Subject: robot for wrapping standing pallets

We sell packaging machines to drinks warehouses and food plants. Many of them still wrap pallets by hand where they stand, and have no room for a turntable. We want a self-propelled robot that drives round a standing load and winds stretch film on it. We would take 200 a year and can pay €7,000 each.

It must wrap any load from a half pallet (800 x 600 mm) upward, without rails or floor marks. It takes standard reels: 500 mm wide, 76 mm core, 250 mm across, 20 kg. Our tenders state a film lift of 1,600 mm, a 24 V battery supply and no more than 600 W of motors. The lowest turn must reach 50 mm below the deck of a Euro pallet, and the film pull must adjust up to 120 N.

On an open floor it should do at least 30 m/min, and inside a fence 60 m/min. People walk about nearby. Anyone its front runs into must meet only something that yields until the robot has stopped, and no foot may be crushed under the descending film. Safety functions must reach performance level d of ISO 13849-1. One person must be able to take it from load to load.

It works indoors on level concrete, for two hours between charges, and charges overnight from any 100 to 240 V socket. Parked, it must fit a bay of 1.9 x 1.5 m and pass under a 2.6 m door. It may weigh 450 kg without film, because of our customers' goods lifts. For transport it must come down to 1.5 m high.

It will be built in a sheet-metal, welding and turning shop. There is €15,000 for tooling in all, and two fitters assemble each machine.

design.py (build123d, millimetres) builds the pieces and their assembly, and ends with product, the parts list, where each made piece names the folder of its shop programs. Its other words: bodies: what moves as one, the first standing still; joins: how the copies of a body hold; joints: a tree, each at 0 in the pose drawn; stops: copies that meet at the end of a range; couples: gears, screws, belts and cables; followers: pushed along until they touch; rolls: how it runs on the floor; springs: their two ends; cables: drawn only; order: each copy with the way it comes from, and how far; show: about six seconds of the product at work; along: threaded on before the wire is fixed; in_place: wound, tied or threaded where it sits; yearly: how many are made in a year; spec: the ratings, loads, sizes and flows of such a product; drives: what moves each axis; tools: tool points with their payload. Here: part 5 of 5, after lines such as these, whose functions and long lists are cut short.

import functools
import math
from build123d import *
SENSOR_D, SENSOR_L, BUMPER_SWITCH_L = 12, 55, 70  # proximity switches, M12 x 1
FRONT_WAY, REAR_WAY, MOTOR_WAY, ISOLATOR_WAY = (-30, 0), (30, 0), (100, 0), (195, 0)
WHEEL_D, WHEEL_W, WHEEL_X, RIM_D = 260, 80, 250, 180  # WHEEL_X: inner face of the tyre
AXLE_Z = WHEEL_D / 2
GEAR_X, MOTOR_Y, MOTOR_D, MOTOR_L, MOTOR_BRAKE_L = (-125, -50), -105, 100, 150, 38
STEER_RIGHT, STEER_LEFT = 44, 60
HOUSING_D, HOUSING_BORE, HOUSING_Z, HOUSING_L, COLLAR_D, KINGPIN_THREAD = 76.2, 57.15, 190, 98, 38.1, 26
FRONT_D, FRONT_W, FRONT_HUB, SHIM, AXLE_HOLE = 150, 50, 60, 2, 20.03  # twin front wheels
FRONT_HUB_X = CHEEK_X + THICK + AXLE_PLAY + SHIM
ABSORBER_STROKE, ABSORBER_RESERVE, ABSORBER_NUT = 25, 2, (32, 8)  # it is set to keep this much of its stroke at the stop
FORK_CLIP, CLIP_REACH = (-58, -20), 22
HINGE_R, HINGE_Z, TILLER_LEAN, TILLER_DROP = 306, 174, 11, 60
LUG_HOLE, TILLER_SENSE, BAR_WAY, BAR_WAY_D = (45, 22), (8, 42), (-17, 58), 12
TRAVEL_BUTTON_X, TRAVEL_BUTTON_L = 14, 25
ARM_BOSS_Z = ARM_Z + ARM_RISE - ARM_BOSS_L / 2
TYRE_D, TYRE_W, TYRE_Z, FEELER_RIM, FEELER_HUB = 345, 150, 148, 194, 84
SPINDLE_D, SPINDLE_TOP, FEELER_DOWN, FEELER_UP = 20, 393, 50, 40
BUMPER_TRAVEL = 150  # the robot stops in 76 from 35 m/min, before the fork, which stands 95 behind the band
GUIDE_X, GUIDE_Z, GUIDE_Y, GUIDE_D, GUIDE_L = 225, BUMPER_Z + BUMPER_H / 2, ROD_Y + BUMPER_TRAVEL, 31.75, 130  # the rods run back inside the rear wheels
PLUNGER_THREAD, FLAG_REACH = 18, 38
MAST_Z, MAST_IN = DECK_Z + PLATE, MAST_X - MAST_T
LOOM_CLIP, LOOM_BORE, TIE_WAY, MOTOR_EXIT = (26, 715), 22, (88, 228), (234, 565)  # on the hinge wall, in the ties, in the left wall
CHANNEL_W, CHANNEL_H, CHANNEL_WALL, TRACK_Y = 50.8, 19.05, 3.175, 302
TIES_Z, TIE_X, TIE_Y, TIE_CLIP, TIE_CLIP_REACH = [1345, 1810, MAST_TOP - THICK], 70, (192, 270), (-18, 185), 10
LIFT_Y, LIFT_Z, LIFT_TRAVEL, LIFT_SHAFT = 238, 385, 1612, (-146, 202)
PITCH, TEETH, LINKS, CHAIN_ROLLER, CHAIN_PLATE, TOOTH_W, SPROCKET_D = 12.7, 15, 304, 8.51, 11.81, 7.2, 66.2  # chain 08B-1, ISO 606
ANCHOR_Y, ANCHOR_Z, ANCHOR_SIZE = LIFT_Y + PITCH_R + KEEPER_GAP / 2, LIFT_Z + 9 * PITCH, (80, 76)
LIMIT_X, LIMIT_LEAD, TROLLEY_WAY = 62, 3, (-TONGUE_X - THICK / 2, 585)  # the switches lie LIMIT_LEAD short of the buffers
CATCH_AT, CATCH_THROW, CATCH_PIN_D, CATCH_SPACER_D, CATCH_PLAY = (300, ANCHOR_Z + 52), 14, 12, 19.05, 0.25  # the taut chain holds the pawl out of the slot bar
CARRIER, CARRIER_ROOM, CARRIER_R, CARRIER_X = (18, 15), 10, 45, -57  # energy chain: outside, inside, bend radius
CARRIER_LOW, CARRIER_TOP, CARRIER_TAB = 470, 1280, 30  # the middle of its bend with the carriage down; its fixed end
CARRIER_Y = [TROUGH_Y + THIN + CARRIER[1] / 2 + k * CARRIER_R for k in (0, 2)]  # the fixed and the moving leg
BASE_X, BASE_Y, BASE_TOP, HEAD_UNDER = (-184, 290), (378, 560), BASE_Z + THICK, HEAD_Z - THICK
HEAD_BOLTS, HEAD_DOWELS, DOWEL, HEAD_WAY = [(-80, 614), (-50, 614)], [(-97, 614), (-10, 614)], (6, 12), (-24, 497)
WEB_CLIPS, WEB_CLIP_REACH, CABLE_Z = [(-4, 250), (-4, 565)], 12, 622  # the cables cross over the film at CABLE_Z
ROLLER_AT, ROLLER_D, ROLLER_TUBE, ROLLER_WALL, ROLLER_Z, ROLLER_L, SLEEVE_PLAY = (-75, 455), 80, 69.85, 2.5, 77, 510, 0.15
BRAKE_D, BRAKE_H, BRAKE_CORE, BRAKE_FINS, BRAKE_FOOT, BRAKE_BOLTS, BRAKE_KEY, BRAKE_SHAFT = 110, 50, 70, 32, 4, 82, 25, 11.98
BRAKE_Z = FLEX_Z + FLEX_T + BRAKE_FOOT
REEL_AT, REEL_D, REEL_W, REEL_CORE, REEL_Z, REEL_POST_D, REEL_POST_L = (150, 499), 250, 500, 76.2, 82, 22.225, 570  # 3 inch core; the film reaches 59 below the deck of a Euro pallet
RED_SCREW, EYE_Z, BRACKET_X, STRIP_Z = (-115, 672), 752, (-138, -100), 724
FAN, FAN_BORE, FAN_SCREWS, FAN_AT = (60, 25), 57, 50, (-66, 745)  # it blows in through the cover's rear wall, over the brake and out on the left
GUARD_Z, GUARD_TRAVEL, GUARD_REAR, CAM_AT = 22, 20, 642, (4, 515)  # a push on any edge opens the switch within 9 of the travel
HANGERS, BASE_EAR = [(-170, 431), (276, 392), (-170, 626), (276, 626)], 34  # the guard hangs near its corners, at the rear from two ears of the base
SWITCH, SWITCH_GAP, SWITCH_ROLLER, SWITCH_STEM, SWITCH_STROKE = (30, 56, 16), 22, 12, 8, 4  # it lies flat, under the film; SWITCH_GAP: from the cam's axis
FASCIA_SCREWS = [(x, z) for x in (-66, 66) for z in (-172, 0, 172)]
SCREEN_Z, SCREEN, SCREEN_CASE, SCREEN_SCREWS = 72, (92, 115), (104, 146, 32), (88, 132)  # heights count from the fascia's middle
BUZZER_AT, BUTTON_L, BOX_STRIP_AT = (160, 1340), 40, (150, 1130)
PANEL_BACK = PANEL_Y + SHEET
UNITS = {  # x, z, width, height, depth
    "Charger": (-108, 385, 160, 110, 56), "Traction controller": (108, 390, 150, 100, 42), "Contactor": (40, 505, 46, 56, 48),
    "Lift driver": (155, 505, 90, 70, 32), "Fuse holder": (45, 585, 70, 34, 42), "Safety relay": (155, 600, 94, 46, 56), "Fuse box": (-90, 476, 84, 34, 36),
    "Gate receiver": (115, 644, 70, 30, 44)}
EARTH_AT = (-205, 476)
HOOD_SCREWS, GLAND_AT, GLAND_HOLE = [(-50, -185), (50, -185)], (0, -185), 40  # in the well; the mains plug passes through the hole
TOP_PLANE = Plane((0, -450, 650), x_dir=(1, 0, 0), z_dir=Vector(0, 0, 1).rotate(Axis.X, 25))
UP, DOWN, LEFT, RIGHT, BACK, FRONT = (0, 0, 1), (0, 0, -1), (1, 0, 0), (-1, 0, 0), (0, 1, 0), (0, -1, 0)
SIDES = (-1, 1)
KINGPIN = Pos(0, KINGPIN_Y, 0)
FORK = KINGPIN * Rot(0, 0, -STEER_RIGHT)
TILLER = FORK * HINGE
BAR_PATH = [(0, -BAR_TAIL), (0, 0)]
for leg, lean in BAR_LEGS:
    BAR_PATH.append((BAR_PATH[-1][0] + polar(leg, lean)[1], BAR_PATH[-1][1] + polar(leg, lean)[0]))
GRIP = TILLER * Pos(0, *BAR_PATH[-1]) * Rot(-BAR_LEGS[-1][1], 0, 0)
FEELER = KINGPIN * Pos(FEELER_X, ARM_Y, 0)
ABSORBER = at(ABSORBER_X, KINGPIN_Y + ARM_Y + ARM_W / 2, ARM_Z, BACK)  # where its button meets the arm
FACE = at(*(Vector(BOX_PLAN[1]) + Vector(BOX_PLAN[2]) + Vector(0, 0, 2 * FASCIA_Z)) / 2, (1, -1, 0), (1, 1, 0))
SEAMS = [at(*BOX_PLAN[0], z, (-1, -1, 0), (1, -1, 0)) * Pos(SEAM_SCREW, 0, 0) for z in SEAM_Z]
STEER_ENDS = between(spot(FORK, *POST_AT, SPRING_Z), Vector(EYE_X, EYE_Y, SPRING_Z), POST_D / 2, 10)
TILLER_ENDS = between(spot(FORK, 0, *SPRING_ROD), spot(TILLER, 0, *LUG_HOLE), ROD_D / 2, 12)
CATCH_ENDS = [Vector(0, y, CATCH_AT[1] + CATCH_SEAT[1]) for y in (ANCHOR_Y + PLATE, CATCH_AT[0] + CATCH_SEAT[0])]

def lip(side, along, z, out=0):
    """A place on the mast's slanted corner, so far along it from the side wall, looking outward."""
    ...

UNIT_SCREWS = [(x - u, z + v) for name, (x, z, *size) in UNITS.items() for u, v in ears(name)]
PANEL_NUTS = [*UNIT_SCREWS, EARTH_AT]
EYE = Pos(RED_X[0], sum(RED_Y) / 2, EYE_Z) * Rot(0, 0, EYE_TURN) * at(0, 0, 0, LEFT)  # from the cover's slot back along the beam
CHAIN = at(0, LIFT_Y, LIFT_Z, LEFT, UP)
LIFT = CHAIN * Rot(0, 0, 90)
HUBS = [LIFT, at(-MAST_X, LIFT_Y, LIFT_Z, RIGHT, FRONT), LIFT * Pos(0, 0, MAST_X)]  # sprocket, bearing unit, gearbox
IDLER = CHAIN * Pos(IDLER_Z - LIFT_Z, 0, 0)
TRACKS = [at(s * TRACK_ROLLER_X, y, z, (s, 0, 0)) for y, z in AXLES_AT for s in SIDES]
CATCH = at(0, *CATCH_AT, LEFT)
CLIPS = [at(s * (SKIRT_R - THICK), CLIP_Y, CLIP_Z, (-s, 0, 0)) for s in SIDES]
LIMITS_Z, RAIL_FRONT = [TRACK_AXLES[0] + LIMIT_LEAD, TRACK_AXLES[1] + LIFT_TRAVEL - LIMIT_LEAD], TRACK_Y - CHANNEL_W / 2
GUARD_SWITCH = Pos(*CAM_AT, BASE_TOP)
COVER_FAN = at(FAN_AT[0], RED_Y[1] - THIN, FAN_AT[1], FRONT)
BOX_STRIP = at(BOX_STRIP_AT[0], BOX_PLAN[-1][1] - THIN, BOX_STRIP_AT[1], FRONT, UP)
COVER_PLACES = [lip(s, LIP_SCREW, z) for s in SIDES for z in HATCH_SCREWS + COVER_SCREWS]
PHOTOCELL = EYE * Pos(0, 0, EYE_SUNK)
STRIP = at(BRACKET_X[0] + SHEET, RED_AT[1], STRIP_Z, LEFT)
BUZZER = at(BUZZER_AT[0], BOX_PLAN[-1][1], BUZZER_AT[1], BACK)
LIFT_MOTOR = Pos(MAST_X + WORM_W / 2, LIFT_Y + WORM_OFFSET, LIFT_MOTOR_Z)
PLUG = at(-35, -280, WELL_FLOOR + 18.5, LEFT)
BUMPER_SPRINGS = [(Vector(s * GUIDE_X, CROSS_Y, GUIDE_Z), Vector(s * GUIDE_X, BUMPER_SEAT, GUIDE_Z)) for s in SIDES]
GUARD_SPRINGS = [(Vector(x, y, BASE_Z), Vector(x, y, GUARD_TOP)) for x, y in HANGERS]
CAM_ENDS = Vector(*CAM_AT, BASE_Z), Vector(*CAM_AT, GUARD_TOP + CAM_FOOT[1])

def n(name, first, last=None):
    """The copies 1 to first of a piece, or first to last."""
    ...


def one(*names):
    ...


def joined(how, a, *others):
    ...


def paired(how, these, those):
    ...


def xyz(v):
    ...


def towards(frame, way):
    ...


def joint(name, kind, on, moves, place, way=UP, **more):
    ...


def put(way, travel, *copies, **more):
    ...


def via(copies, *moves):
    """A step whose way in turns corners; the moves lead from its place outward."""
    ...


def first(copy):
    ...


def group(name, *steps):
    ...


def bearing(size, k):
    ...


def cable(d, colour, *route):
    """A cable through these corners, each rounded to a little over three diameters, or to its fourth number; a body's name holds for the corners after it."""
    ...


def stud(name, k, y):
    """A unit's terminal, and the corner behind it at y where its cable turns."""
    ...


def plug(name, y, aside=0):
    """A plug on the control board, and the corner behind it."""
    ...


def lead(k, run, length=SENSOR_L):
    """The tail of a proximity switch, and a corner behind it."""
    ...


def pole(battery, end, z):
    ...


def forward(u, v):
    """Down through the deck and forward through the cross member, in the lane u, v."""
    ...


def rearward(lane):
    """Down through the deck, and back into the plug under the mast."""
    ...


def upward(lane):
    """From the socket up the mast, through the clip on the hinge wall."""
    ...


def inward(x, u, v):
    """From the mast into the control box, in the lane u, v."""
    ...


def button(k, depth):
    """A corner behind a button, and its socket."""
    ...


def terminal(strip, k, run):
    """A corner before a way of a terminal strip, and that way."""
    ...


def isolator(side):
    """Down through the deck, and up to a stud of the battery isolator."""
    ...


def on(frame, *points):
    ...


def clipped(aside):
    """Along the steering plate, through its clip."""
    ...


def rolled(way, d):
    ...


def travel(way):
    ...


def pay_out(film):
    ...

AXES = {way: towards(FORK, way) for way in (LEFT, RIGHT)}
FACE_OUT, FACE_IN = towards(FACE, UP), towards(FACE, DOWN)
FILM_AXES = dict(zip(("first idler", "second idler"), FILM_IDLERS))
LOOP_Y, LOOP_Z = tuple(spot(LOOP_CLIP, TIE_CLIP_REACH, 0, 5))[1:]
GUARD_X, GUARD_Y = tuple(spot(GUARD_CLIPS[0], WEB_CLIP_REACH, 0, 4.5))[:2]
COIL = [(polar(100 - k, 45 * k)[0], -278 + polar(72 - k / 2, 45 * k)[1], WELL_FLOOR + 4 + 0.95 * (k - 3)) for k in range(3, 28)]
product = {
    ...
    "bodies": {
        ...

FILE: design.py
        "carriage": [*one("Carriage base", "Carriage head", "Trolley flange", "Chain anchor", "Chain keeper", "Film brake", "Reel post", "Post flange", "Post bolt", "Cover bracket", "Cover wall", "Cover lid", "Photocell", "Terminal strip"),
                     *n("Trolley tongue", 2), "Chain comb-1", *n("Keeper spacer", 4), *n("Keeper screw", 4), *n("Trolley axle", 2), *n("6201 inner ring", 4), *n("Circlip 12", 6), *n("Carriage bolt", 4), *n("Head bolt", 2), *n("F6901 outer ring", 3),
                     *n("Photocell nut", 2), *n("Brake screw", 2), *n("Carriage cover screw", 2), *n("Strip screw", 2), *n("Guard spring", 4), "Cam spring-1",
                     *n("6901 outer ring", 3), *n("Head nut", 2), *n("Bracket nut", 2), *n("Carriage grommet", 2), *n("Carriage rib", 2), *n("Head dowel", 2), *n("Pad shim", 4), *n("Slide pad", 4), *n("Catch spacer", 2),
                     *one("Guard switch", "Catch pin", "Catch spring", "Energy chain end", "Flex ring", "Cover fan"), *n("Guard switch screw", 2), *n("Chain end screw", 2), *n("Flex washer", 2), *n("Flex screw", 2),
                     *n("Fan screw", 4), *n("Fan nut", 4), *n("Web clip", 2), *n("Web clip screw", 2), "Bush-3"],
        "catch": one("Catch pawl"),
        **{f"guide roller {k}": [f"Guide roller-{k}", f"6201 outer ring-{k}"] for k in range(1, 5)},
        **{name: [f"Film idler-{k}", f"F6901 inner ring-{k}", f"6901 inner ring-{k}"] for k, name in enumerate(FILM_AXES, 1)},
        "film roller": [*one("Roller stub", "Brake stub", "Roller tube", "Roller sleeve", "Brake key", "Brake rotor"), *n("Roller disc", 2), "F6901 inner ring-3", "6901 inner ring-3"],
        "reel": [*one("Lower holder", "Reel tube", "Upper holder", "Film reel"), *n("Holder screw", 2)],
        "foot guard": ["Foot guard-1", *n("Guard stud", 4), *n("Guard hanger", 4), *n("Guard washer", 4), *n("Guard screw", 4)],
        "guard cam": one("Guard cam"),
        "guard plunger": one("Guard plunger"),
        "absorber rod": one("Absorber rod", "Absorber button"),
    },
    "joins": [  # the welds are MIG fillets; the thin sheet of box and cover is TIG welded. Screws without a lock nut are set with medium thread locker, save those of covers and units
        *joined("weld", "Deck-1", *one("Skirt", "Left rail", "Right rail", "Cross member", "Spring lug"), *n("Hood pin", 3), *n("Hinge stand", 2), *n("Steering stop", 2)),
        *joined("weld", "Deck doubler-1", *one("Deck", "Absorber lug"), *n("Steering stop", 2)),
        *joined("weld", "Cross member-1", *one("Skirt", "Left rail", "Right rail"), *n("Bumper guide", 2)),
        *joined("weld", "Steering plate-1", *one("Kingpin", "Spring post", "Stop peg"), *n("Fork cheek", 2)),
        *(j for k in (1, 2) for j in joined("weld", f"Fork cheek-{k}", "Fork beam-1", f"Fork stud-{k}", *one("Fork rod", "Nose plate"))),
        *joined("weld", "Tiller bar-1", *one("Tiller boss", "Tiller lug", "Tiller heel"), *n("Handle loop", 2)),
        *joined("weld", "Feeler arm-1", *one("Arm flange", "Arm boss")),
        *(j for k, side in enumerate(one("Right mast side", "Left mast side"), 1) for j in joined("weld", side, "Mast foot-1", f"Mast rail-{k}", "Hinge wall-1", *n("Mast tie", 3))),
        *joined("weld", "Mast rail-2", *n("Limit tab", 2)), *joined("weld", "Cable trough-1", *one("Hinge wall", "Mast tie")),
        *(j for lug in n("Hinge lug", 2) for j in joined("weld", lug, *one("Hinge wall", "Hinge barrel"))),
        *(j for tongue in n("Trolley tongue", 2) for j in joined("weld", tongue, *one("Trolley flange", "Chain anchor"), *n("Trolley axle", 2))),
        *joined("weld", "Carriage base-1", *n("Carriage rib", 2)),
        *paired("weld", one("Carriage head", "Cover wall", "Box shell", "Mast foot", "Reel post", "Chain anchor"), one("Cover bracket", "Cover lid", "Box back", "Slot bar", "Post flange", "Chain comb")),
        *joined("press", "Kingpin housing-1", *n("6206 outer ring", 2)), *joined("press", "Kingpin-1", *n("6206 inner ring", 2)),
        *joined("press", "Front axle-1", *n("6204 inner ring", 4)), *joined("press", "Feeler spindle-1", *n("6204 inner ring", 5, 6)),
        *paired("press", ["Front hub-1"] * 2 + ["Front hub-2"] * 2 + ["Feeler hub-1"] * 2, n("6204 outer ring", 6)),
        *paired("press", n("Guide roller", 4), n("6201 outer ring", 4)),
        *joined("press", "Carriage base-1", *n("F6901 outer ring", 3)),
        *paired("press", [*n("Film idler", 2), "Roller stub-1"], n("F6901 inner ring", 3)), *paired("press", [*n("Film idler", 2), "Brake stub-1"], n("6901 inner ring", 3)),
        *joined("press", "Roller tube-1", *n("Roller disc", 2)), *paired("press", n("Roller disc", 2), one("Roller stub", "Brake stub")), *joined("press", "Carriage base-1", "Bush-3", *n("Head dowel", 2)),
        *paired("press", ["Battery-1"] * 2 + ["Battery-2"] * 2, n("Terminal boot", 4)),
        *joined("press", "Tiller boss-1", *n("Bush", 2)), *paired("press", n("Bumper guide", 2) * 2, n("Ball bush", 4)), *joined("press", "Foot guard-1", *n("Guard stud", 4)),
        *joined("press", "Box back-1", *n("Box nut", 4), *n("Seam nut", 2)), *joined("press", "Box shell-1", *n("Fascia nut", 6)),
        *joined("press", "Right mast side-1", *n("Cover nut", 6)), *joined("press", "Left mast side-1", *n("Cover nut", 7, 12)), *joined("press", "Cover bracket-1", *n("Bracket nut", 2)),
        *joined("press", "Electrical plate-1", *n("Unit nut", len(PANEL_NUTS)), *n("Hood nut", 2)),
        *joined("press", "Reel tube-1", *one("Lower holder", "Upper holder")),
        ["Film reel-1", "Lower holder-1", "rests"],
        ["Touch glass-1", "Touch panel-1", "glue"],
        *paired("glue", one("Roller sleeve", "Stop cushion", "Battery pad"), one("Roller tube", "Stop peg", "Battery strap")),
        *paired("glue", ["Battery tray-1"] * 4 + ["Battery strap-1"] * 2 + ["Battery-1"] * 2, n("Battery cushion", 8)),
        *joined("glue", "Hood-1", "Top panel-1", *n("Arch trim", 2)),
        ["Mains plug-1", "Hood-1", "rests"],
    ],
    "joints": [
        *(joint(f"{side} wheel", "hinge", "frame", f"{side} wheel", Pos(s * WHEEL_X, 0, AXLE_Z), LEFT) for s, side in zip(SIDES, ("right", "left"))),
        joint("steering", "hinge", "frame", "fork", KINGPIN * Pos(0, 0, HOUSING_Z), range=[0, STEER_RIGHT + STEER_LEFT], holds_by="load"),  # the pallet pushes the feeler back against the spring
        *(joint(f"{side} front wheel", "hinge", "fork", f"{side} front wheel", FORK * Pos(s * FRONT_HUB_X, 0, FRONT_D / 2), LEFT) for s, side in zip(SIDES, ("right", "left"))),
        joint("tiller", "hinge", "fork", "tiller", TILLER, LEFT, range=[0, TILLER_DROP]),
        joint("feeler height", "slide", "fork", "feeler spindle", FEELER * Pos(0, 0, ARM_BOSS_Z), range=[-FEELER_DOWN, FEELER_UP], holds_by=one("Clamp bolt", "Feeler spindle")),
        joint("feeler wheel", "hinge", "feeler spindle", "feeler wheel", FEELER * Pos(0, 0, TYRE_Z)),
        joint("bumper", "slide", "frame", "bumper", Pos(GUIDE_X, GUIDE_Y, GUIDE_Z), BACK, range=[0, BUMPER_TRAVEL]),
        joint("lift", "slide", "frame", "carriage", Pos(0, TRACK_Y, ANCHOR_Z), range=[0, LIFT_TRAVEL]),
        joint("lift shaft", "hinge", "frame", "lift shaft", CHAIN),
        joint("idler sprocket", "hinge", "frame", "idler sprocket", IDLER),
        *(joint(f"guide roller {k}", "hinge", "carriage", f"guide roller {k}", place) for k, place in enumerate(TRACKS, 1)),
        *(joint(name, "hinge", "carriage", name, Pos(x, y, REEL_Z)) for name, (x, y) in {**FILM_AXES, "film roller": ROLLER_AT}.items()),
        joint("reel", "hinge", "carriage", "reel", Pos(*REEL_AT, REEL_Z), lifts_off=True),
        joint("foot guard", "slide", "carriage", "foot guard", Pos(*HANGERS[0], GUARD_Z), range=[0, GUARD_TRAVEL]),
        joint("guard cam", "slide", "carriage", "guard cam", GUARD_SWITCH, range=[0, GUARD_TRAVEL]),
        joint("guard plunger", "slide", "carriage", "guard plunger", GUARD_SWITCH * Pos(0, -SWITCH_GAP, SWITCH[2] / 2), FRONT, range=[0, SWITCH_STROKE]),
        joint("absorber rod", "slide", "frame", "absorber rod", ABSORBER, DOWN, range=[0, ABSORBER_STROKE - ABSORBER_RESERVE]),
        joint("catch", "hinge", "carriage", "catch", CATCH, range=[0, CATCH_THROW]),
    ],
    "stops": [{"joint": name, "at": value, "between": pair} for name, value, pair in [
        ("steering", 0, ["Stop cushion-1", "Steering stop-1"]), ("steering", STEER_RIGHT + STEER_LEFT, ["Stop cushion-1", "Steering stop-2"]),
        ("tiller", 0, ["Tiller bar-1", "Tiller buffer-1"]), ("tiller", TILLER_DROP, ["Tiller bar-1", "Fork stud-1"]),
        ("feeler height", -FEELER_DOWN, ["Circlip 20-6", "Arm boss-1"]), ("feeler height", FEELER_UP, ["Circlip 20-5", "Arm boss-1"]),
        ("bumper", 0, ["Bumper flag-1", "Bumper guide-1"]), ("bumper", BUMPER_TRAVEL, ["Seat washer-1", "Bumper guide-1"]),
        ("lift", 0, ["Trolley tongue-1", "Buffer-1"]), ("lift", LIFT_TRAVEL, ["Trolley tongue-1", "Buffer-2"]),
        ("foot guard", 0, ["Guard washer-1", "Carriage base-1"]), ("foot guard", GUARD_TRAVEL, ["Guard hanger-1", "Carriage base-1"])]],
    "couples": [
        {"follows": "lift shaft", "drive": "lift", "ratio": round(360 / (TEETH * PITCH), 4), "between": ["Sprocket-1", "Chain comb-1"], "belt": "Chain-1"},
        {"follows": "idler sprocket", "drive": "lift shaft", "between": ["Idler sprocket-1", "Sprocket-1"], "belt": "Chain-1"},
        *({"follows": f"guide roller {k}", "drive": "lift", "between": [f"Guide roller-{k}", f"Mast rail-{2 - k % 2}"], "friction": True} for k in range(1, 5)),
    ],
    "followers": [{"joint": name, "between": one(*pair), "toward": way} for name, pair, way in [
        ("guard cam", ("Guard cam", "Foot guard"), -1), ("guard plunger", ("Guard plunger", "Guard cam"), -1), ("catch", ("Catch pawl", "Chain"), 1),
        ("absorber rod", ("Absorber button", "Feeler arm"), 1)]],
    "springs": [{"copy": copy, "from": [a, xyz(ends[0])], "to": [b, xyz(ends[1])]} for copy, a, b, ends in [
        ("Steering spring-1", "fork", "frame", STEER_ENDS), ("Tiller spring-1", "fork", "tiller", TILLER_ENDS), ("Catch spring-1", "carriage", "catch", CATCH_ENDS), ("Cam spring-1", "carriage", "guard cam", CAM_ENDS),
        *((copy, "frame", "bumper", ends) for copy, ends in zip(n("Bumper spring", 2), BUMPER_SPRINGS)),
        *((copy, "carriage", "foot guard", ends) for copy, ends in zip(n("Guard spring", 4), GUARD_SPRINGS))]],
    "rolls": {"along": list(FRONT), "wheels": [["right wheel", "Rear tyre-1"], ["left wheel", "Rear tyre-2"]]},
    "drives": [  # one motor shares its 38 N m between the wheels through the differential
        *({"joint": f"{side} wheel", "by": ["Transaxle case-1", f"Half shaft-{k}"], "rated": 19, "peak": 40, "speed": 544, "brake": True} for k, side in ((1, "right"), (2, "left"))),
        {"joint": "lift", "by": one("Worm gearbox", "Worm output"), "rated": 880, "peak": 1600, "speed": 83, "brake": True},
    ],
    "tools": [{"on": "Reel post-1", "at": [*REEL_AT, REEL_Z + REEL_W / 2], "payload_kg": 20}],
    # Supply: two AGM batteries in series, 24 V 120 Ah, through a 60 A fuse and the isolator. The charger, 100-240 V to 24 V 15 A, feeds them through a 20 A fuse;
    # the earth of its lead also goes to a screw of its own on the electrical plate, which is screwed to bare threads in the deck.
    # Power rail, 24 V 60 A, after the contactor, in 16 mm2: traction controller (70 A) and lift driver (20 A).
    # Control rail, 24 V 3 A, from a 3 A fuse through the power switch, without which the contactor can't close; the board makes 5 V 0.5 A from it, with a converter for up to 72 V.
    # Drive motor (20 A, limited to 42 A and to a ramp of 0.5 m/s2): traction controller, two 10 mm2 leads. Its spring brake (1 A) and Hall sensor: safety relay, one cable.
    # The controller's brake output reaches the coil through a safe output of the relay, which breaks it in 35 ms; the brake then gives 3.2 m/s2, all that the tyres bear.
    # Lift motor (8 A, 16 A peak), its spring brake (0.5 A) and its encoder: lift driver, one cable; the brake closes when the enable goes. Both drivers take their orders from the control board.
    # Stop button, both bumper switches and guard switch: two channels each, to the safety relay; a broken core reads as a stop. The relay drops the contactor, whose mirror contact
    # it watches, and takes the enables from both drivers, so that the drives are dead and both brakes close.
    # The relay also watches the speed: ahead 35 m/min on an open floor, astern 10. It frees 60 m/min, to which the controller holds the drive, only while the gate switch of a fenced track closes its fifth input.
    # That switch sends from the fence to the gate receiver (0.1 A), whose one cable carries its supply from the relay and both channels back; a lost signal reads as an open gate.
    # The reset button is wired to the relay itself. Held while the foot guard is pressed, it lets the carriage rise and nothing else; held while the bumper is pressed,
    # it gives back contactor, brake and the astern enable alone, and the robot creeps back until the bumper is out. The stop button overrides both.
    # Tiller switch and travel buttons, both limit switches, the relay's three status outputs and the charger's inhibit contact: inputs of the control board.
    # From a limit switch's signal the lift creeps on, by its encoder's count, until the axle is level with the switch.
    # Touch panel, start and stop buttons and buzzer: the board's 7-way panel plug, through the box's strip. Film brake: its carriage plug, through the carriage's strip.
    # No two plugs of the board are alike, and each has its name printed beside it.
    # Every cable of the mast parts at the connector under its foot; the lift motor takes two poles for each lead.
    "cables": [
        cable(8, "black", *pole(0, -1, 594), *pole(1, 1, 594)[::-1]),
        cable(8, "red", *pole(1, -1, 630), (28, -150, 652), (28, -6, 652), *stud("Fuse holder", 0, -6)[::-1]),
        cable(8, "red", *stud("Fuse holder", 1, -4), *isolator(-1)),
        cable(8, "red", *stud("Contactor", 0, 4), (201, 4, 470), *isolator(1)),
        cable(8, "red", *stud("Contactor", 1, -4), *stud("Traction controller", 0, -4)[::-1]),
        cable(8, "black", *pole(0, 1, 630), (12, -150, 652), (12, 4, 652), (110, 6, 560), *stud("Traction controller", 1, 6)[::-1]),
        cable(4.5, "red", *stud("Contactor", 1, -16), *stud("Lift driver", 0, -16)[::-1]),
        cable(4.5, "black", *stud("Traction controller", 1, -18), *stud("Lift driver", 1, -18)[::-1]),
        cable(4.5, "red", *stud("Contactor", 0, -12), *stud("Fuse box", 0, -12)[::-1]),
        cable(4.5, "red", *stud("Fuse box", 1, -8), *stud("Charger", 1, -8)[::-1]),
        cable(3.5, "green", *stud("Charger", 0, -14), (EARTH_AT[0], -14, EARTH_AT[1] - 40), (EARTH_AT[0], PANEL_BACK + 2, EARTH_AT[1] - 40), (EARTH_AT[0], PANEL_BACK + 2, EARTH_AT[1] - 5)),
        cable(4.5, "black", *stud("Charger", 2, -8), *stud("Traction controller", 1, -14)[::-1]),
        cable(6.5, "red", *stud("Traction controller", 2, 0), (MOTOR_WAY[0] - 7, 0, 320), (MOTOR_WAY[0] - 7, 0, 235), (52, MOTOR_Y, 235), (52, MOTOR_Y, AXLE_Z + 62)),
        cable(6.5, "black", *stud("Traction controller", 3, -6), (MOTOR_WAY[0] + 3, -6, 325), (MOTOR_WAY[0] + 3, -6, 235), (78, MOTOR_Y, 235), (78, MOTOR_Y, AXLE_Z + 62)),
        cable(5, "grey", *stud("Safety relay", 8, 7), (200, 9, 480), (MOTOR_WAY[0] + 5, 7, 370), (MOTOR_WAY[0] + 5, 7, 222), (117, MOTOR_Y, 222), (117, MOTOR_Y, AXLE_Z + 50)),
        cable(7, "black", *stud("Charger", 0, 2), (-160, -8, 690), (-150, -140, 685), (*GLAND_AT, 660), (*GLAND_AT, 835), (-60, -200, 835), (-70, -215, 745), *COIL, (-80, -280, PLUG.position.Z), PLUG.position),
        cable(3, "red", *stud("Fuse box", 3, -24), *plug("supply", -24, -2.5)[::-1]),
        cable(3, "black", *stud("Traction controller", 1, -26), (90, -22, 455), (-20, -22, 455), *plug("supply", -22, 2.5)[::-1]),
        cable(5, "grey", *plug("traction", -4), (-10, 2, 440), *stud("Traction controller", 4, 2)[::-1]),
        cable(5, "grey", *plug("lift", -2), (-90, 4, 550), (150, 4, 550), *stud("Lift driver", 2, 0)[::-1]),
        cable(5, "grey", *plug("safety", -8), (-60, -6, 618), *stud("Safety relay", 0, -6)[::-1]),
        cable(4, "grey", *plug("charger", -8), *stud("Charger", 3, -8)[::-1]),
        cable(4, "yellow", *stud("Safety relay", 1, -10), (62, -10, 545), (62, -10, 505), (62, PANEL_BACK + 36, 505)),  # coil and mirror contact
        *(cable(4, "yellow", *stud("Safety relay", 7, y), *stud(name, k, y)[::-1]) for name, k, y in (("Traction controller", 5, -8), ("Lift driver", 4, -13))),  # enables; the first also carries the brake's output and the Hall pulses
        cable(4, "yellow", *stud("Gate receiver", 0, -12), *stud("Safety relay", 9, -12)[::-1]),
        *(cable(4, "black", *lead(k, 35, BUMPER_SWITCH_L), (s * (GUIDE_X - FLAG_REACH), -285, 140), *on(CLIPS[k], (CLIP_REACH, 45 * s, 6), (CLIP_REACH, -45 * s, 6)), (s * 200, -320, 205), *forward(6 * s, -6)[::-1], (60, 10, 470), *stud("Safety relay", 2 + k, 8)[::-1]) for k, s in enumerate(SIDES)),
        cable(4, "black", *plug("tiller", -2, -5), *forward(-6, 6), (-8, -335, 140), (-4, -400, 212), "fork", *clipped(-2.6), *on(FORK, (-60, -110, 171), (-110, -250, 200)), *lead(2, 25)[::-1]),
        cable(5, "black", *plug("tiller", 4, 5), *forward(6, 6), (2, -335, 140), (4, -400, 212), "fork", *clipped(2.2), *on(FORK, (-24, -126, 171), (-24, -130, 123), (-24, -205, 123), (-22, -205, 195)),  # it sags between the cheeks, to follow the tiller down
              "tiller", *on(TILLER, (BAR_WAY[0], 36, 30), (BAR_WAY[0], 36, BAR_WAY[1]), (BAR_WAY[0], -7, BAR_WAY[1]), *((-TRAVEL_BUTTON_X, y, z) for y, z in BAR_PATH[2:-1])),
              *on(GRIP, (-20, -7, -90), (20, -7, -90), (20, 7, -150), (-TRAVEL_BUTTON_X, 7, -150), (-TRAVEL_BUTTON_X, 0, -TRAVEL_BUTTON_L))),  # the loop lets the cap be drawn out
        cable(3, "black", "tiller", *on(GRIP, *((s * TRAVEL_BUTTON_X, 0, -TRAVEL_BUTTON_L - z) for s, z in ((-1, 0), (-1, 20), (1, 20), (1, 0))))),
        # to the plug under the mast
        cable(8, "black", *stud("Lift driver", 3, 0), (60, 11, 420), *rearward("lift")),
        cable(5, "red", *stud("Fuse box", 2, 0), (-40, 10, 440), *rearward("power")),  # two cores, out and back
        cable(8, "grey", *plug("panel", 6), (-150, 8, 470), *rearward("panel")),
        cable(6, "black", *plug("carriage", 0), (-60, 4, 450), *rearward("carriage")),
        *(cable(4, "black", *plug("limits", y, aside), *rearward(lane)) for lane, y, aside in (("bottom", -14, -5), ("top", -10, 5))),
        *(cable(d, "yellow", *stud("Safety relay", k, 6), (110 + 8 * k, 10, 460), *rearward(lane)) for lane, k, d in (("stop", 4, 5), ("reset", 5, 4), ("guard", 6, 4))),
        # from its socket
        cable(8, "black", (24, 190, MAST_Z), (24, 190, 480), (70, *MOTOR_EXIT), (LIFT_MOTOR.position.X - 15, *MOTOR_EXIT)),
        cable(4, "black", (LIMIT_X - 4, 204, MAST_Z), (LIMIT_X - 4, 204, LIMITS_Z[0]), lead(3, 0)[0]),
        cable(4, "black", *upward("top"), (70, 200, 1150), (*TIE_WAY, TIES_Z[0] - 60), (*TIE_WAY, TIES_Z[1] + 60), (LIMIT_X, 202, LIMITS_Z[1] - 100), (LIMIT_X, 202, LIMITS_Z[1]), lead(4, 0)[0]),
        cable(5, "red", *upward("power"), *inward(46, 0, 9), *button(3, 80)),
        cable(5, "yellow", *upward("stop"), *inward(62, 0, -9), *button(4, 80)),
        cable(4, "yellow", *upward("reset"), *inward(62, -9, 0), *button(2, 72)),
        cable(8, "grey", *upward("panel"), *inward(54, 0, 0), *terminal(BOX_STRIP, 0, 36)),
        *(cable(4, "grey", *button(k, 66)[::-1], *terminal(BOX_STRIP, 5 - k, 20)) for k in (0, 1)),
        cable(5, "grey", *on(FACE, (0, SCREEN_Z, -SCREEN_CASE[2]), (0, SCREEN_Z, -75)), *terminal(BOX_STRIP, 7, 24)),
        cable(4, "grey", *on(BUZZER, (0, 0, -BUTTON_L), (0, 0, -BUTTON_L - 25)), *terminal(BOX_STRIP, 3, 34)),
        cable(6, "black", *upward("carriage"), (43, LOOP_Y, LOOP_Z), (CARRIER_X, CARRIER_Y[0], LOOP_Z),  # eight cores, made for energy chains
              "carriage", *((CARRIER_X, y, CARRIER_LOW - CARRIER_R, CARRIER_R - 0.5) for y in CARRIER_Y), (CARRIER_X, CARRIER_Y[1], TROLLEY_WAY[1]), *((TROLLEY_WAY[0], y, TROLLEY_WAY[1]) for y in (308, 382)),
              (-1, 400, CABLE_Z), (-1, 468, CABLE_Z), *((HEAD_WAY[0] - 2.7, HEAD_WAY[1], z) for z in (CABLE_Z, STRIP_Z)), *terminal(STRIP, 4, 88)),
        cable(5, "yellow", "carriage", *((GUARD_X, y, BASE_TOP + SWITCH[2] / 2) for y in (CAM_AT[1] - SWITCH_GAP - SWITCH[1], GUARD_Y)), (GUARD_X, GUARD_Y, CABLE_Z), (GUARD_X, 474, CABLE_Z),
              *((HEAD_WAY[0] + 3.2, HEAD_WAY[1], z) for z in (CABLE_Z, 738)), (-30, 465, 738), *terminal(STRIP, 5, 32)),
        cable(4, "black", "carriage", (-60, 425, BRAKE_Z + BRAKE_H), *terminal(STRIP, 0, 61.6)),
        cable(4, "black", "carriage", *on(PHOTOCELL, (0, 0, 60), (0, 0, 76)), *terminal(STRIP, 2, 32)),
        cable(3, "black", "carriage", *on(COVER_FAN, (-FAN[0] / 2, 20, 10), (-42, 20, 10), (-42, STRIP_Z - FAN_AT[1], 10)), *terminal(STRIP, 7, 13.6)),
    ],
    "order": [
        group("chassis", first("Deck-1"), put(DOWN, 20, "Deck doubler-1"), put(DOWN, 60, *one("Cross member", "Spring lug", "Absorber lug")), put(DOWN, 140, *one("Left rail", "Right rail")), put(DOWN, 220, "Skirt-1"),
              put(UP, 130, n("Steering stop", 2), n("Hood pin", 3), n("Hinge stand", 2)), put(FRONT, 100, n("Bumper guide", 2))),
        first("@chassis"),
        put(UP, 30, n("Chassis grommet", 4)), put(FRONT, 30, "Chassis grommet-5"), put(UP, 60, "Battery isolator-1"), put(UP, 20, n("Isolator screw", 2)),
        put(UP, 20, "Nose weight-1"), put(UP, 20, "Nose weight-2"), put(UP, 210, n("Weight bolt", 2)), put(DOWN, 40, n("Weight nut", 2)),
        group("kingpin housing", first("Kingpin housing-1"), put(DOWN, 30, bearing(6206, 1)), put(UP, 40, bearing(6206, 2))),
        put(DOWN, 120, "@kingpin housing"), put(DOWN, 35, n("Housing screw", 6)),
        *(step for k, out, within in ((1, RIGHT, LEFT), (2, LEFT, RIGHT)) for step in (put(out, 30, f"Clip screw-{k}"), put(within, 30, f"Cable clip-{k}"), put(within, 30, f"Clip nut-{k}"))),
        put(FRONT, 60, one("Shock absorber", "Absorber rod", "Absorber button")), put(FRONT, 100, "Absorber nut-1"), via(["Absorber nut-2"], (BACK, 35), (DOWN, 60)),
        put(FRONT, 40, n("Ball bush", 2)), put(BACK, 40, n("Ball bush", 3, 4)), put(FRONT, 75, n("Bumper switch", 2)), put(FRONT, 20, n("Switch nut", 2)),
        put(FRONT, 80, n("Bumper spring", 2)), put(FRONT, 300, n("Bumper rod", 2)), put(BACK, 20, n("Bumper flag", 2)), put(BACK, 25, n("Bumper bolt", 3, 4)),
        put(FRONT, 20, "Eye bolt nut-1"), put(FRONT, 90, "Eye bolt-1"), put(BACK, 30, "Eye bolt nut-2"), put(xyz((STEER_ENDS[0] - STEER_ENDS[1]).normalized()), 260, "Steering spring-1"),
        put(DOWN, 120, one("Transaxle case", "Drive motor", "Drive brake"), n("Half shaft", 2)), put(DOWN, 45, n("Transaxle bolt", 4)), put(UP, 25, n("Transaxle nut", 4)), put(BACK, 10, n("Wheel key", 2)),
        *(step for k, out in ((1, RIGHT), (2, LEFT)) for step in (put(out, 110, f"Rear tyre-{k}", f"Rear rim-{k}"), put(out, 40, f"Large washer-{k}"), put(out, 40, f"Wheel nut-{k}"))),
        *(group(f"front wheel {k}", {"put": [f"Front hub-{k}", f"Front tyre-{k}"]}, put(AXES[within], 20, bearing(6204, 2 * k - 1)), put(AXES[out], 50, f"Hub spacer-{k}"), put(AXES[out], 20, bearing(6204, 2 * k)))
          for k, out, within in ((1, RIGHT, LEFT), (2, LEFT, RIGHT))),
        group("fork", first("Steering plate-1"), put(UP, 20, one("Kingpin", "Spring post", "Stop peg")), put(DOWN, 40, n("Fork cheek", 2)), put(DOWN, 80, "Fork beam-1"), put(AXES[LEFT], 90, "Fork rod-1", "Fork stud-2"), put(AXES[RIGHT], 30, "Fork stud-1"),
              put(towards(TILLER, FRONT), 20, "Nose plate-1"), via(n("Tiller buffer", 2), (towards(TILLER, BACK), 10), (towards(TILLER, UP), 110)),
              put(UP, 50, "Stop cushion-1", "Fork clip-1"), put(UP, 20, "Fork clip screw-1"), put(AXES[LEFT], 220, "Front axle-1"),
              *(step for k, out in ((1, RIGHT), (2, LEFT)) for step in (put(AXES[out], 70, f"Shim-{k}"), put(AXES[out], 90, f"@front wheel {k}"), put(AXES[out], 10, f"Circlip 20-{k}")))),
        put(DOWN, 200, "@fork"), put(UP, 20, "Large washer-3"), put(UP, 35, "Kingpin bolt-1"),
        put(FRONT, 20, n("Seat washer", 2)), put(FRONT, 70, n("Bumper arm", 2)), put(FRONT, 25, n("Bumper bolt", 2)), put(DOWN, 80, "Bumper-1"), put(RIGHT, 20, n("Band screw", 2)), put(LEFT, 20, n("Band screw", 3, 4)),
        group("mast", first("Mast foot-1"), put(UP, 30, one("Left mast side", "Right mast side")), put(LEFT, 30, "Mast rail-1"), put(RIGHT, 30, "Mast rail-2"), put(FRONT, 20, n("Limit tab", 2)),
              put(UP, 1010, "Mast tie-1"), put(UP, 520, "Mast tie-2"), put(UP, 20, "Mast tie-3"),
              via(n("Cover nut", 6), (towards(COVER_PLACES[0], DOWN), 10), (LEFT, 40), (FRONT, 150)), via(n("Cover nut", 7, 12), (towards(COVER_PLACES[-1], DOWN), 10), (RIGHT, 40), (FRONT, 150)),
              put(FRONT, 130, "Cable trough-1"), put(FRONT, 20, "Hinge wall-1"), put(FRONT, 20, n("Hinge lug", 2)), put(FRONT, 50, "Hinge barrel-1"), put(BACK, 30, "Slot bar-1"),
              via(n("Tie grommet", 2), (UP, 20), (RIGHT, 50), (FRONT, 120)), put(LEFT, 15, "Motor grommet-1"), put(FRONT, 50, "Loop clip-1"), via(one("Loop clip screw"), (DOWN, 25), (FRONT, 140)),
              via(one("Loom clip"), (BACK, 10), (UP, 120), (FRONT, 80)), via(one("Loom clip screw"), (BACK, 20), (UP, 120), (FRONT, 80))),
        put(UP, 100, "@mast"), put(RIGHT, 270, "Hinge bolt-1"), put(LEFT, 40, "Hinge washer-1"), put(LEFT, 40, "Hinge nut-1"), put(UP, 45, n("Mast bolt", 4)), put(DOWN, 25, n("Mast nut", 4)), put(UP, 20, "Buffer-1"),
        put(DOWN, 40, one("Mast socket", "Mast plug")), put(DOWN, 20, n("Socket screw", 4)),
        put(LEFT, 40, one("Worm gearbox", "Worm output", "Lift motor", "Lift brake")), via(n("Gearbox screw", 4), (RIGHT, 45), (FRONT, 400)),
        group("lift shaft", first("Lift shaft-1"), put(FRONT, 10, one("Sprocket key", "Gearbox key")), put(RIGHT, 180, "Sprocket-1"), put(towards(LIFT, BACK), 20, "Set screw-1")),
        put(RIGHT, 340, "@lift shaft"), put(RIGHT, 50, one("Bearing unit housing", "Bearing unit ring")), put(RIGHT, 40, n("Bearing unit bolt", 2)), via(n("Bearing unit nut", 2), (LEFT, 45), (FRONT, 120)),
        *(put(towards(HUBS[k - 1], BACK), 30, f"Set screw-{k}") for k in (2, 3)), put(FRONT, 400, n("Proximity switch", 2, 3)), put(FRONT, 400, n("Switch nut", 4, 5)),
        *(group(f"guide roller {k}", first(f"Guide roller-{k}"), put(towards(place, DOWN), 15, bearing(6201, k))) for k, place in enumerate(TRACKS, 1)),
        group("trolley", first("Trolley flange-1"), put(FRONT, 20, n("Trolley tongue", 2)), put(FRONT, 20, "Chain anchor-1"), put(FRONT, 15, "Chain comb-1"), put(LEFT, 200, n("Trolley axle", 2)),
              via(one("Catch spring"), (BACK, 6), (UP, 40), (FRONT, 60)), via(one("Catch pawl"), (BACK, 5), (UP, 29.5), (FRONT, 70)), put(FRONT, 50, n("Catch spacer", 2)), put(LEFT, 50, "Catch pin-1"),
              put(RIGHT, 10, "Circlip 12-5"), put(LEFT, 10, "Circlip 12-6"), put(FRONT, 20, "Energy chain end-1"), put(FRONT, 20, n("Chain end screw", 2)),
              *(put(towards(place, UP), 25, f"{name}{k}") for k, place in enumerate(TRACKS, 1) for name in ("@guide roller ", "Circlip 12-", "Pad shim-", "Slide pad-"))),
        put(UP, 1975, "@trolley"),
        group("idler", first("Idler axle-1"), put(RIGHT, 50, "Circlip 16-3"), put(LEFT, 70, one("Idler sprocket", "Idler ring")), put(LEFT, 50, "Circlip 16-4")),
        group("cap", first("Mast cap-1"), put(DOWN, 20, "Buffer-2"), put(UP, 100, n("Take-up bolt", 2)), put(DOWN, 95, n("Take-up nut", 2)), put(DOWN, 40, "@idler")),
        put(UP, 120, "@cap"), put(UP, 25, n("Cap screw", 4)),
        {"put": one("Chain"), "in_place": "threaded"}, put(FRONT, 400, n("Keeper spacer", 4)), via(one("Chain keeper"), (FRONT, 20), (LEFT, 50), (FRONT, 44), (RIGHT, 50), (FRONT, 80)), put(FRONT, 400, n("Keeper screw", 4)),
        {"put": one("Energy chain"), "in_place": "threaded"}, put(FRONT, 20, n("Trough screw", 2)),
        group("film roller", first("Roller tube-1"), put(DOWN, 25, "Roller disc-1"), put(UP, 25, "Roller disc-2"), put(DOWN, 40, "Roller stub-1"), put(UP, 40, "Brake stub-1"), put(UP, 660, "Roller sleeve-1")),
        group("foot guard", first("Foot guard-1"), put(DOWN, 15, n("Guard stud", 4)), put(UP, 15, n("Guard hanger", 4)), put(UP, 45, n("Guard spring", 4))),
        group("head", first("Cover bracket-1"), put(BACK, 10, "Bracket nut-1"), put(FRONT, 10, "Bracket nut-2"), put(DOWN, 20, "Carriage head-1"), put(UP, 15, "Carriage grommet-2"),
              put(UP, 10, n("Flex washer", 2)), put(UP, 140, "Flex ring-1"), put(UP, 15, n("Flex screw", 2))),
        group("post", first("Post flange-1"), put(UP, 20, "Reel post-1")),
        group("carriage", first("Carriage base-1"), put(BACK, 20, n("Carriage rib", 2)), *(put(UP, 15, bearing("F6901", k)) for k in (1, 2, 3)), put(UP, 15, "Bush-3"), put(UP, 30, one("Guard switch", "Guard plunger")),
              put(UP, 25, n("Guard switch screw", 2)), put(BACK, 15, "Carriage grommet-1", n("Web clip", 2)), put(BACK, 15, n("Web clip screw", 2)), put(UP, 20, "@post"), put(DOWN, 35, "Post bolt-1"),
              put(DOWN, 30, "Cam spring-1"), put(DOWN, 60, "Guard cam-1"), put(DOWN, 50, "@foot guard"), put(UP, 10, n("Guard washer", 4)), put(UP, 15, n("Guard screw", 4)),
              put(UP, 20, n("Film idler", 2)), put(UP, 20, "@film roller"), *(put(UP, 80, bearing(6901, k)) for k in (1, 2, 3)),
              put(UP, 130, "@head"), put(FRONT, 20, n("Head dowel", 2)), put(FRONT, 35, n("Head bolt", 2)), put(BACK, 15, n("Head nut", 2)),
              put(LEFT, 10, "Brake key-1"), put(UP, 140, one("Film brake", "Brake rotor")), put(DOWN, 20, n("Brake screw", 2)),
              put(LEFT, 20, "Terminal strip-1"), put(LEFT, 20, n("Strip screw", 2)), put(towards(EYE, DOWN), 40, "Photocell-1"), put(towards(EYE, DOWN), 50, "Photocell nut-1"), put(towards(EYE, UP), 50, "Photocell nut-2")),
        put(BACK, 60, "@carriage"), put(BACK, 25, n("Carriage bolt", 4)),
        group("carriage cover", first("Cover wall-1"), put(UP, 20, "Cover lid-1"), put(DOWN, 140, "Cover fan-1"), put(BACK, 40, n("Fan screw", 4)), via(n("Fan nut", 4), (FRONT, 15), (DOWN, 140))),
        put(UP, 150, "@carriage cover"), put(FRONT, 15, "Carriage cover screw-1"), put(BACK, 15, "Carriage cover screw-2"),
        group("box", first("Box back-1"), put(LEFT, 10, n("Box nut", 4)), put(towards(SEAMS[0], DOWN), 10, n("Seam nut", 2)), put(UP, 440, "Box shell-1"), put(towards(SEAMS[0], UP), 15, n("Seam screw", 2)),
              *(via([copy], (FACE_IN, 8), (towards(FACE, (-x / 2, -z / 8, 0)), 1), (FACE_OUT, 40)) for copy, (x, z) in zip(n("Fascia nut", 6), FASCIA_SCREWS)),
              via(one("Box strip"), (FRONT, 42), (FACE_OUT, 150)), via(n("Box strip screw", 2), (FRONT, 42), (FACE_OUT, 150)), put(BACK, 10, n("Box strip nut", 2))),
        put(LEFT, 30, "@box"), via(n("Box screw", 4), (RIGHT, 45), (FRONT, 140)), via(one("Box grommet"), (RIGHT, 45), (FRONT, 140)), put(BACK, 45, "Buzzer-1"), via(["Button nut-6"], (FRONT, 42), (FACE_OUT, 150)),

        group("fascia", first("Fascia-1"), put(FACE_IN, 20, one("Touch panel", "Touch glass")), put(FACE_OUT, 15, n("Touch panel screw", 4)), put(FACE_OUT, 45, n("Push button", 3), one("Power switch", "Stop button")), put(FACE_IN, 45, n("Button nut", 5))),
        put(FACE_OUT, 60, "@fascia"), put(FACE_OUT, 15, n("Fascia screw", 6)),
        put(FRONT, 140, one("Mast cover", "Mast hatch")), put(towards(lip(-1, 0, 0), UP), 15, n("Cover screw", 6)), put(towards(lip(1, 0, 0), UP), 15, n("Cover screw", 7, 12)),
        group("strap", first("Battery strap-1"), put(DOWN, 250, "Battery pad-1"), put(BACK, 60, n("Battery cushion", 5, 6))),
        put(UP, 40, "Battery tray-1"), put(UP, 30, n("Battery cushion", 4)), put(UP, 160, "Battery-1"), put(LEFT, 20, n("Battery cushion", 7, 8)),
        put(UP, 260, "Battery-2"), put(UP, 280, "@strap"), put(UP, 25, n("Tray screw", 4)), put(UP, 30, n("Terminal boot", 4)),
        group("electrics", first("Electrical plate-1"), put(FRONT, 10, n("Unit nut", len(PANEL_NUTS))), put(DOWN, 10, n("Hood nut", 2)),
              put(BACK, 20, one(*UNITS, "Plate grommet", "Earth terminal"), n("Board spacer", 6)), put(BACK, 20, n("Unit screw", len(UNIT_SCREWS)), "Earth screw-1"),
              put(BACK, 20, "Control board-1"), put(BACK, 15, n("Board screw", 6)), put(UP, 20, "Mains gland-1"), put(DOWN, 20, "Gland nut-1")),
        put(UP, 40, "@electrics"), put(UP, 25, n("Plate screw", 2)),
        group("hood", first("Hood-1"), put(towards(TOP_PLANE.location, UP), 60, "Top panel-1"), put(RIGHT, 20, "Arch trim-1"), put(LEFT, 20, "Arch trim-2")),
        put(UP, 450, "@hood"), put(UP, 20, n("Hood washer", 2)), put(UP, 20, n("Hood screw", 2)), put(UP, 60, "Mains plug-1"),
        group("tiller cap", first("Tiller cap-1"), put(towards(GRIP, UP), 35, n("Travel button", 2))),
        group("tiller", first("Tiller bar-1"), put(AXES[LEFT], 80, "Tiller boss-1"), put(towards(TILLER, BACK), 20, "Tiller lug-1"), put(towards(TILLER, DOWN), 20, "Tiller heel-1"), put(towards(GRIP, BACK), 30, n("Handle loop", 2)),
              put(AXES[RIGHT], 20, "Bush-1"), put(AXES[LEFT], 20, "Bush-2"), put(towards(TILLER, BACK), 15, "Tiller grommet-1"), put(towards(GRIP, UP), 35, "@tiller cap"), put(towards(GRIP, FRONT), 15, "Tiller cap screw-1")),
        put(towards(TILLER, UP), 110, "@tiller"), put(AXES[LEFT], 110, "Tiller pin-1"), *(put(AXES[out], 15, f"{name}-{k}") for k, out in ((1, RIGHT), (2, LEFT)) for name in ("Pin washer", "Circlip 16")),
        put(xyz(Vector(AXES[LEFT]).cross(TILLER_ENDS[1] - TILLER_ENDS[0]).normalized()), 90, "Tiller spring-1"), put(AXES[RIGHT], 30, "Proximity switch-1"), put(AXES[RIGHT], 60, "Switch nut-3"),
        group("feeler wheel", {"put": one("Feeler hub", "Feeler rim", "Feeler tyre")}, put(DOWN, 40, bearing(6204, 5)), put(UP, 40, bearing(6204, 6))),
        group("feeler", first("Feeler spindle-1"), put(DOWN, 100, "Circlip 20-4"), put(UP, 170, "Circlip 20-5"), put(DOWN, 130, "@feeler wheel"), put(DOWN, 15, "Circlip 20-3")),
        group("arm", first("Arm flange-1"), put(UP, 20, "Feeler arm-1"), put(RIGHT, 20, "Arm boss-1"), put(DOWN, 130, "@feeler"), put(UP, 20, "Circlip 20-6"), put(RIGHT, 20, "Clamp nut-1"), put(RIGHT, 25, "Clamp bolt-1")),
        put(RIGHT, 400, "@arm"), put(DOWN, 45, n("Arm bolt", 3)), put(UP, 25, n("Arm nut", 3)),
        group("reel spindle", first("Lower holder-1"), put(UP, 40, "Reel tube-1"), put(UP, 40, "Upper holder-1"), put(LEFT, 20, n("Holder screw", 2))),
        put(UP, 600, "@reel spindle"), put(UP, 580, "Film reel-1"),
    ],
    "show": [
        {"move": {"tiller": 45, "steering": STEER_RIGHT}, "seconds": 1},
        {"move": {"tiller": 0, **travel(300)}, "seconds": 1},
        {"move": {**travel(1200), "feeler wheel": rolled(900, TYRE_D), "lift": LIFT_TRAVEL, **pay_out(900)}, "seconds": 2.5, "steady": True},
        {"move": {**travel(2100), "feeler wheel": rolled(1800, TYRE_D), "lift": 0, **pay_out(1800)}, "seconds": 2.5, "steady": True},
        {"move": {"steering": 0}, "seconds": 0.5},
    ],
    "spec": {"size": [1650, 1300, 2300], "grams": 350000, "volts": 24, "watts": 600,
             "work": [{"drive": "lift", "by": "motor", "out": "lift", "travel": LIFT_TRAVEL, "newtons": 200, "rated": 880}]},
}
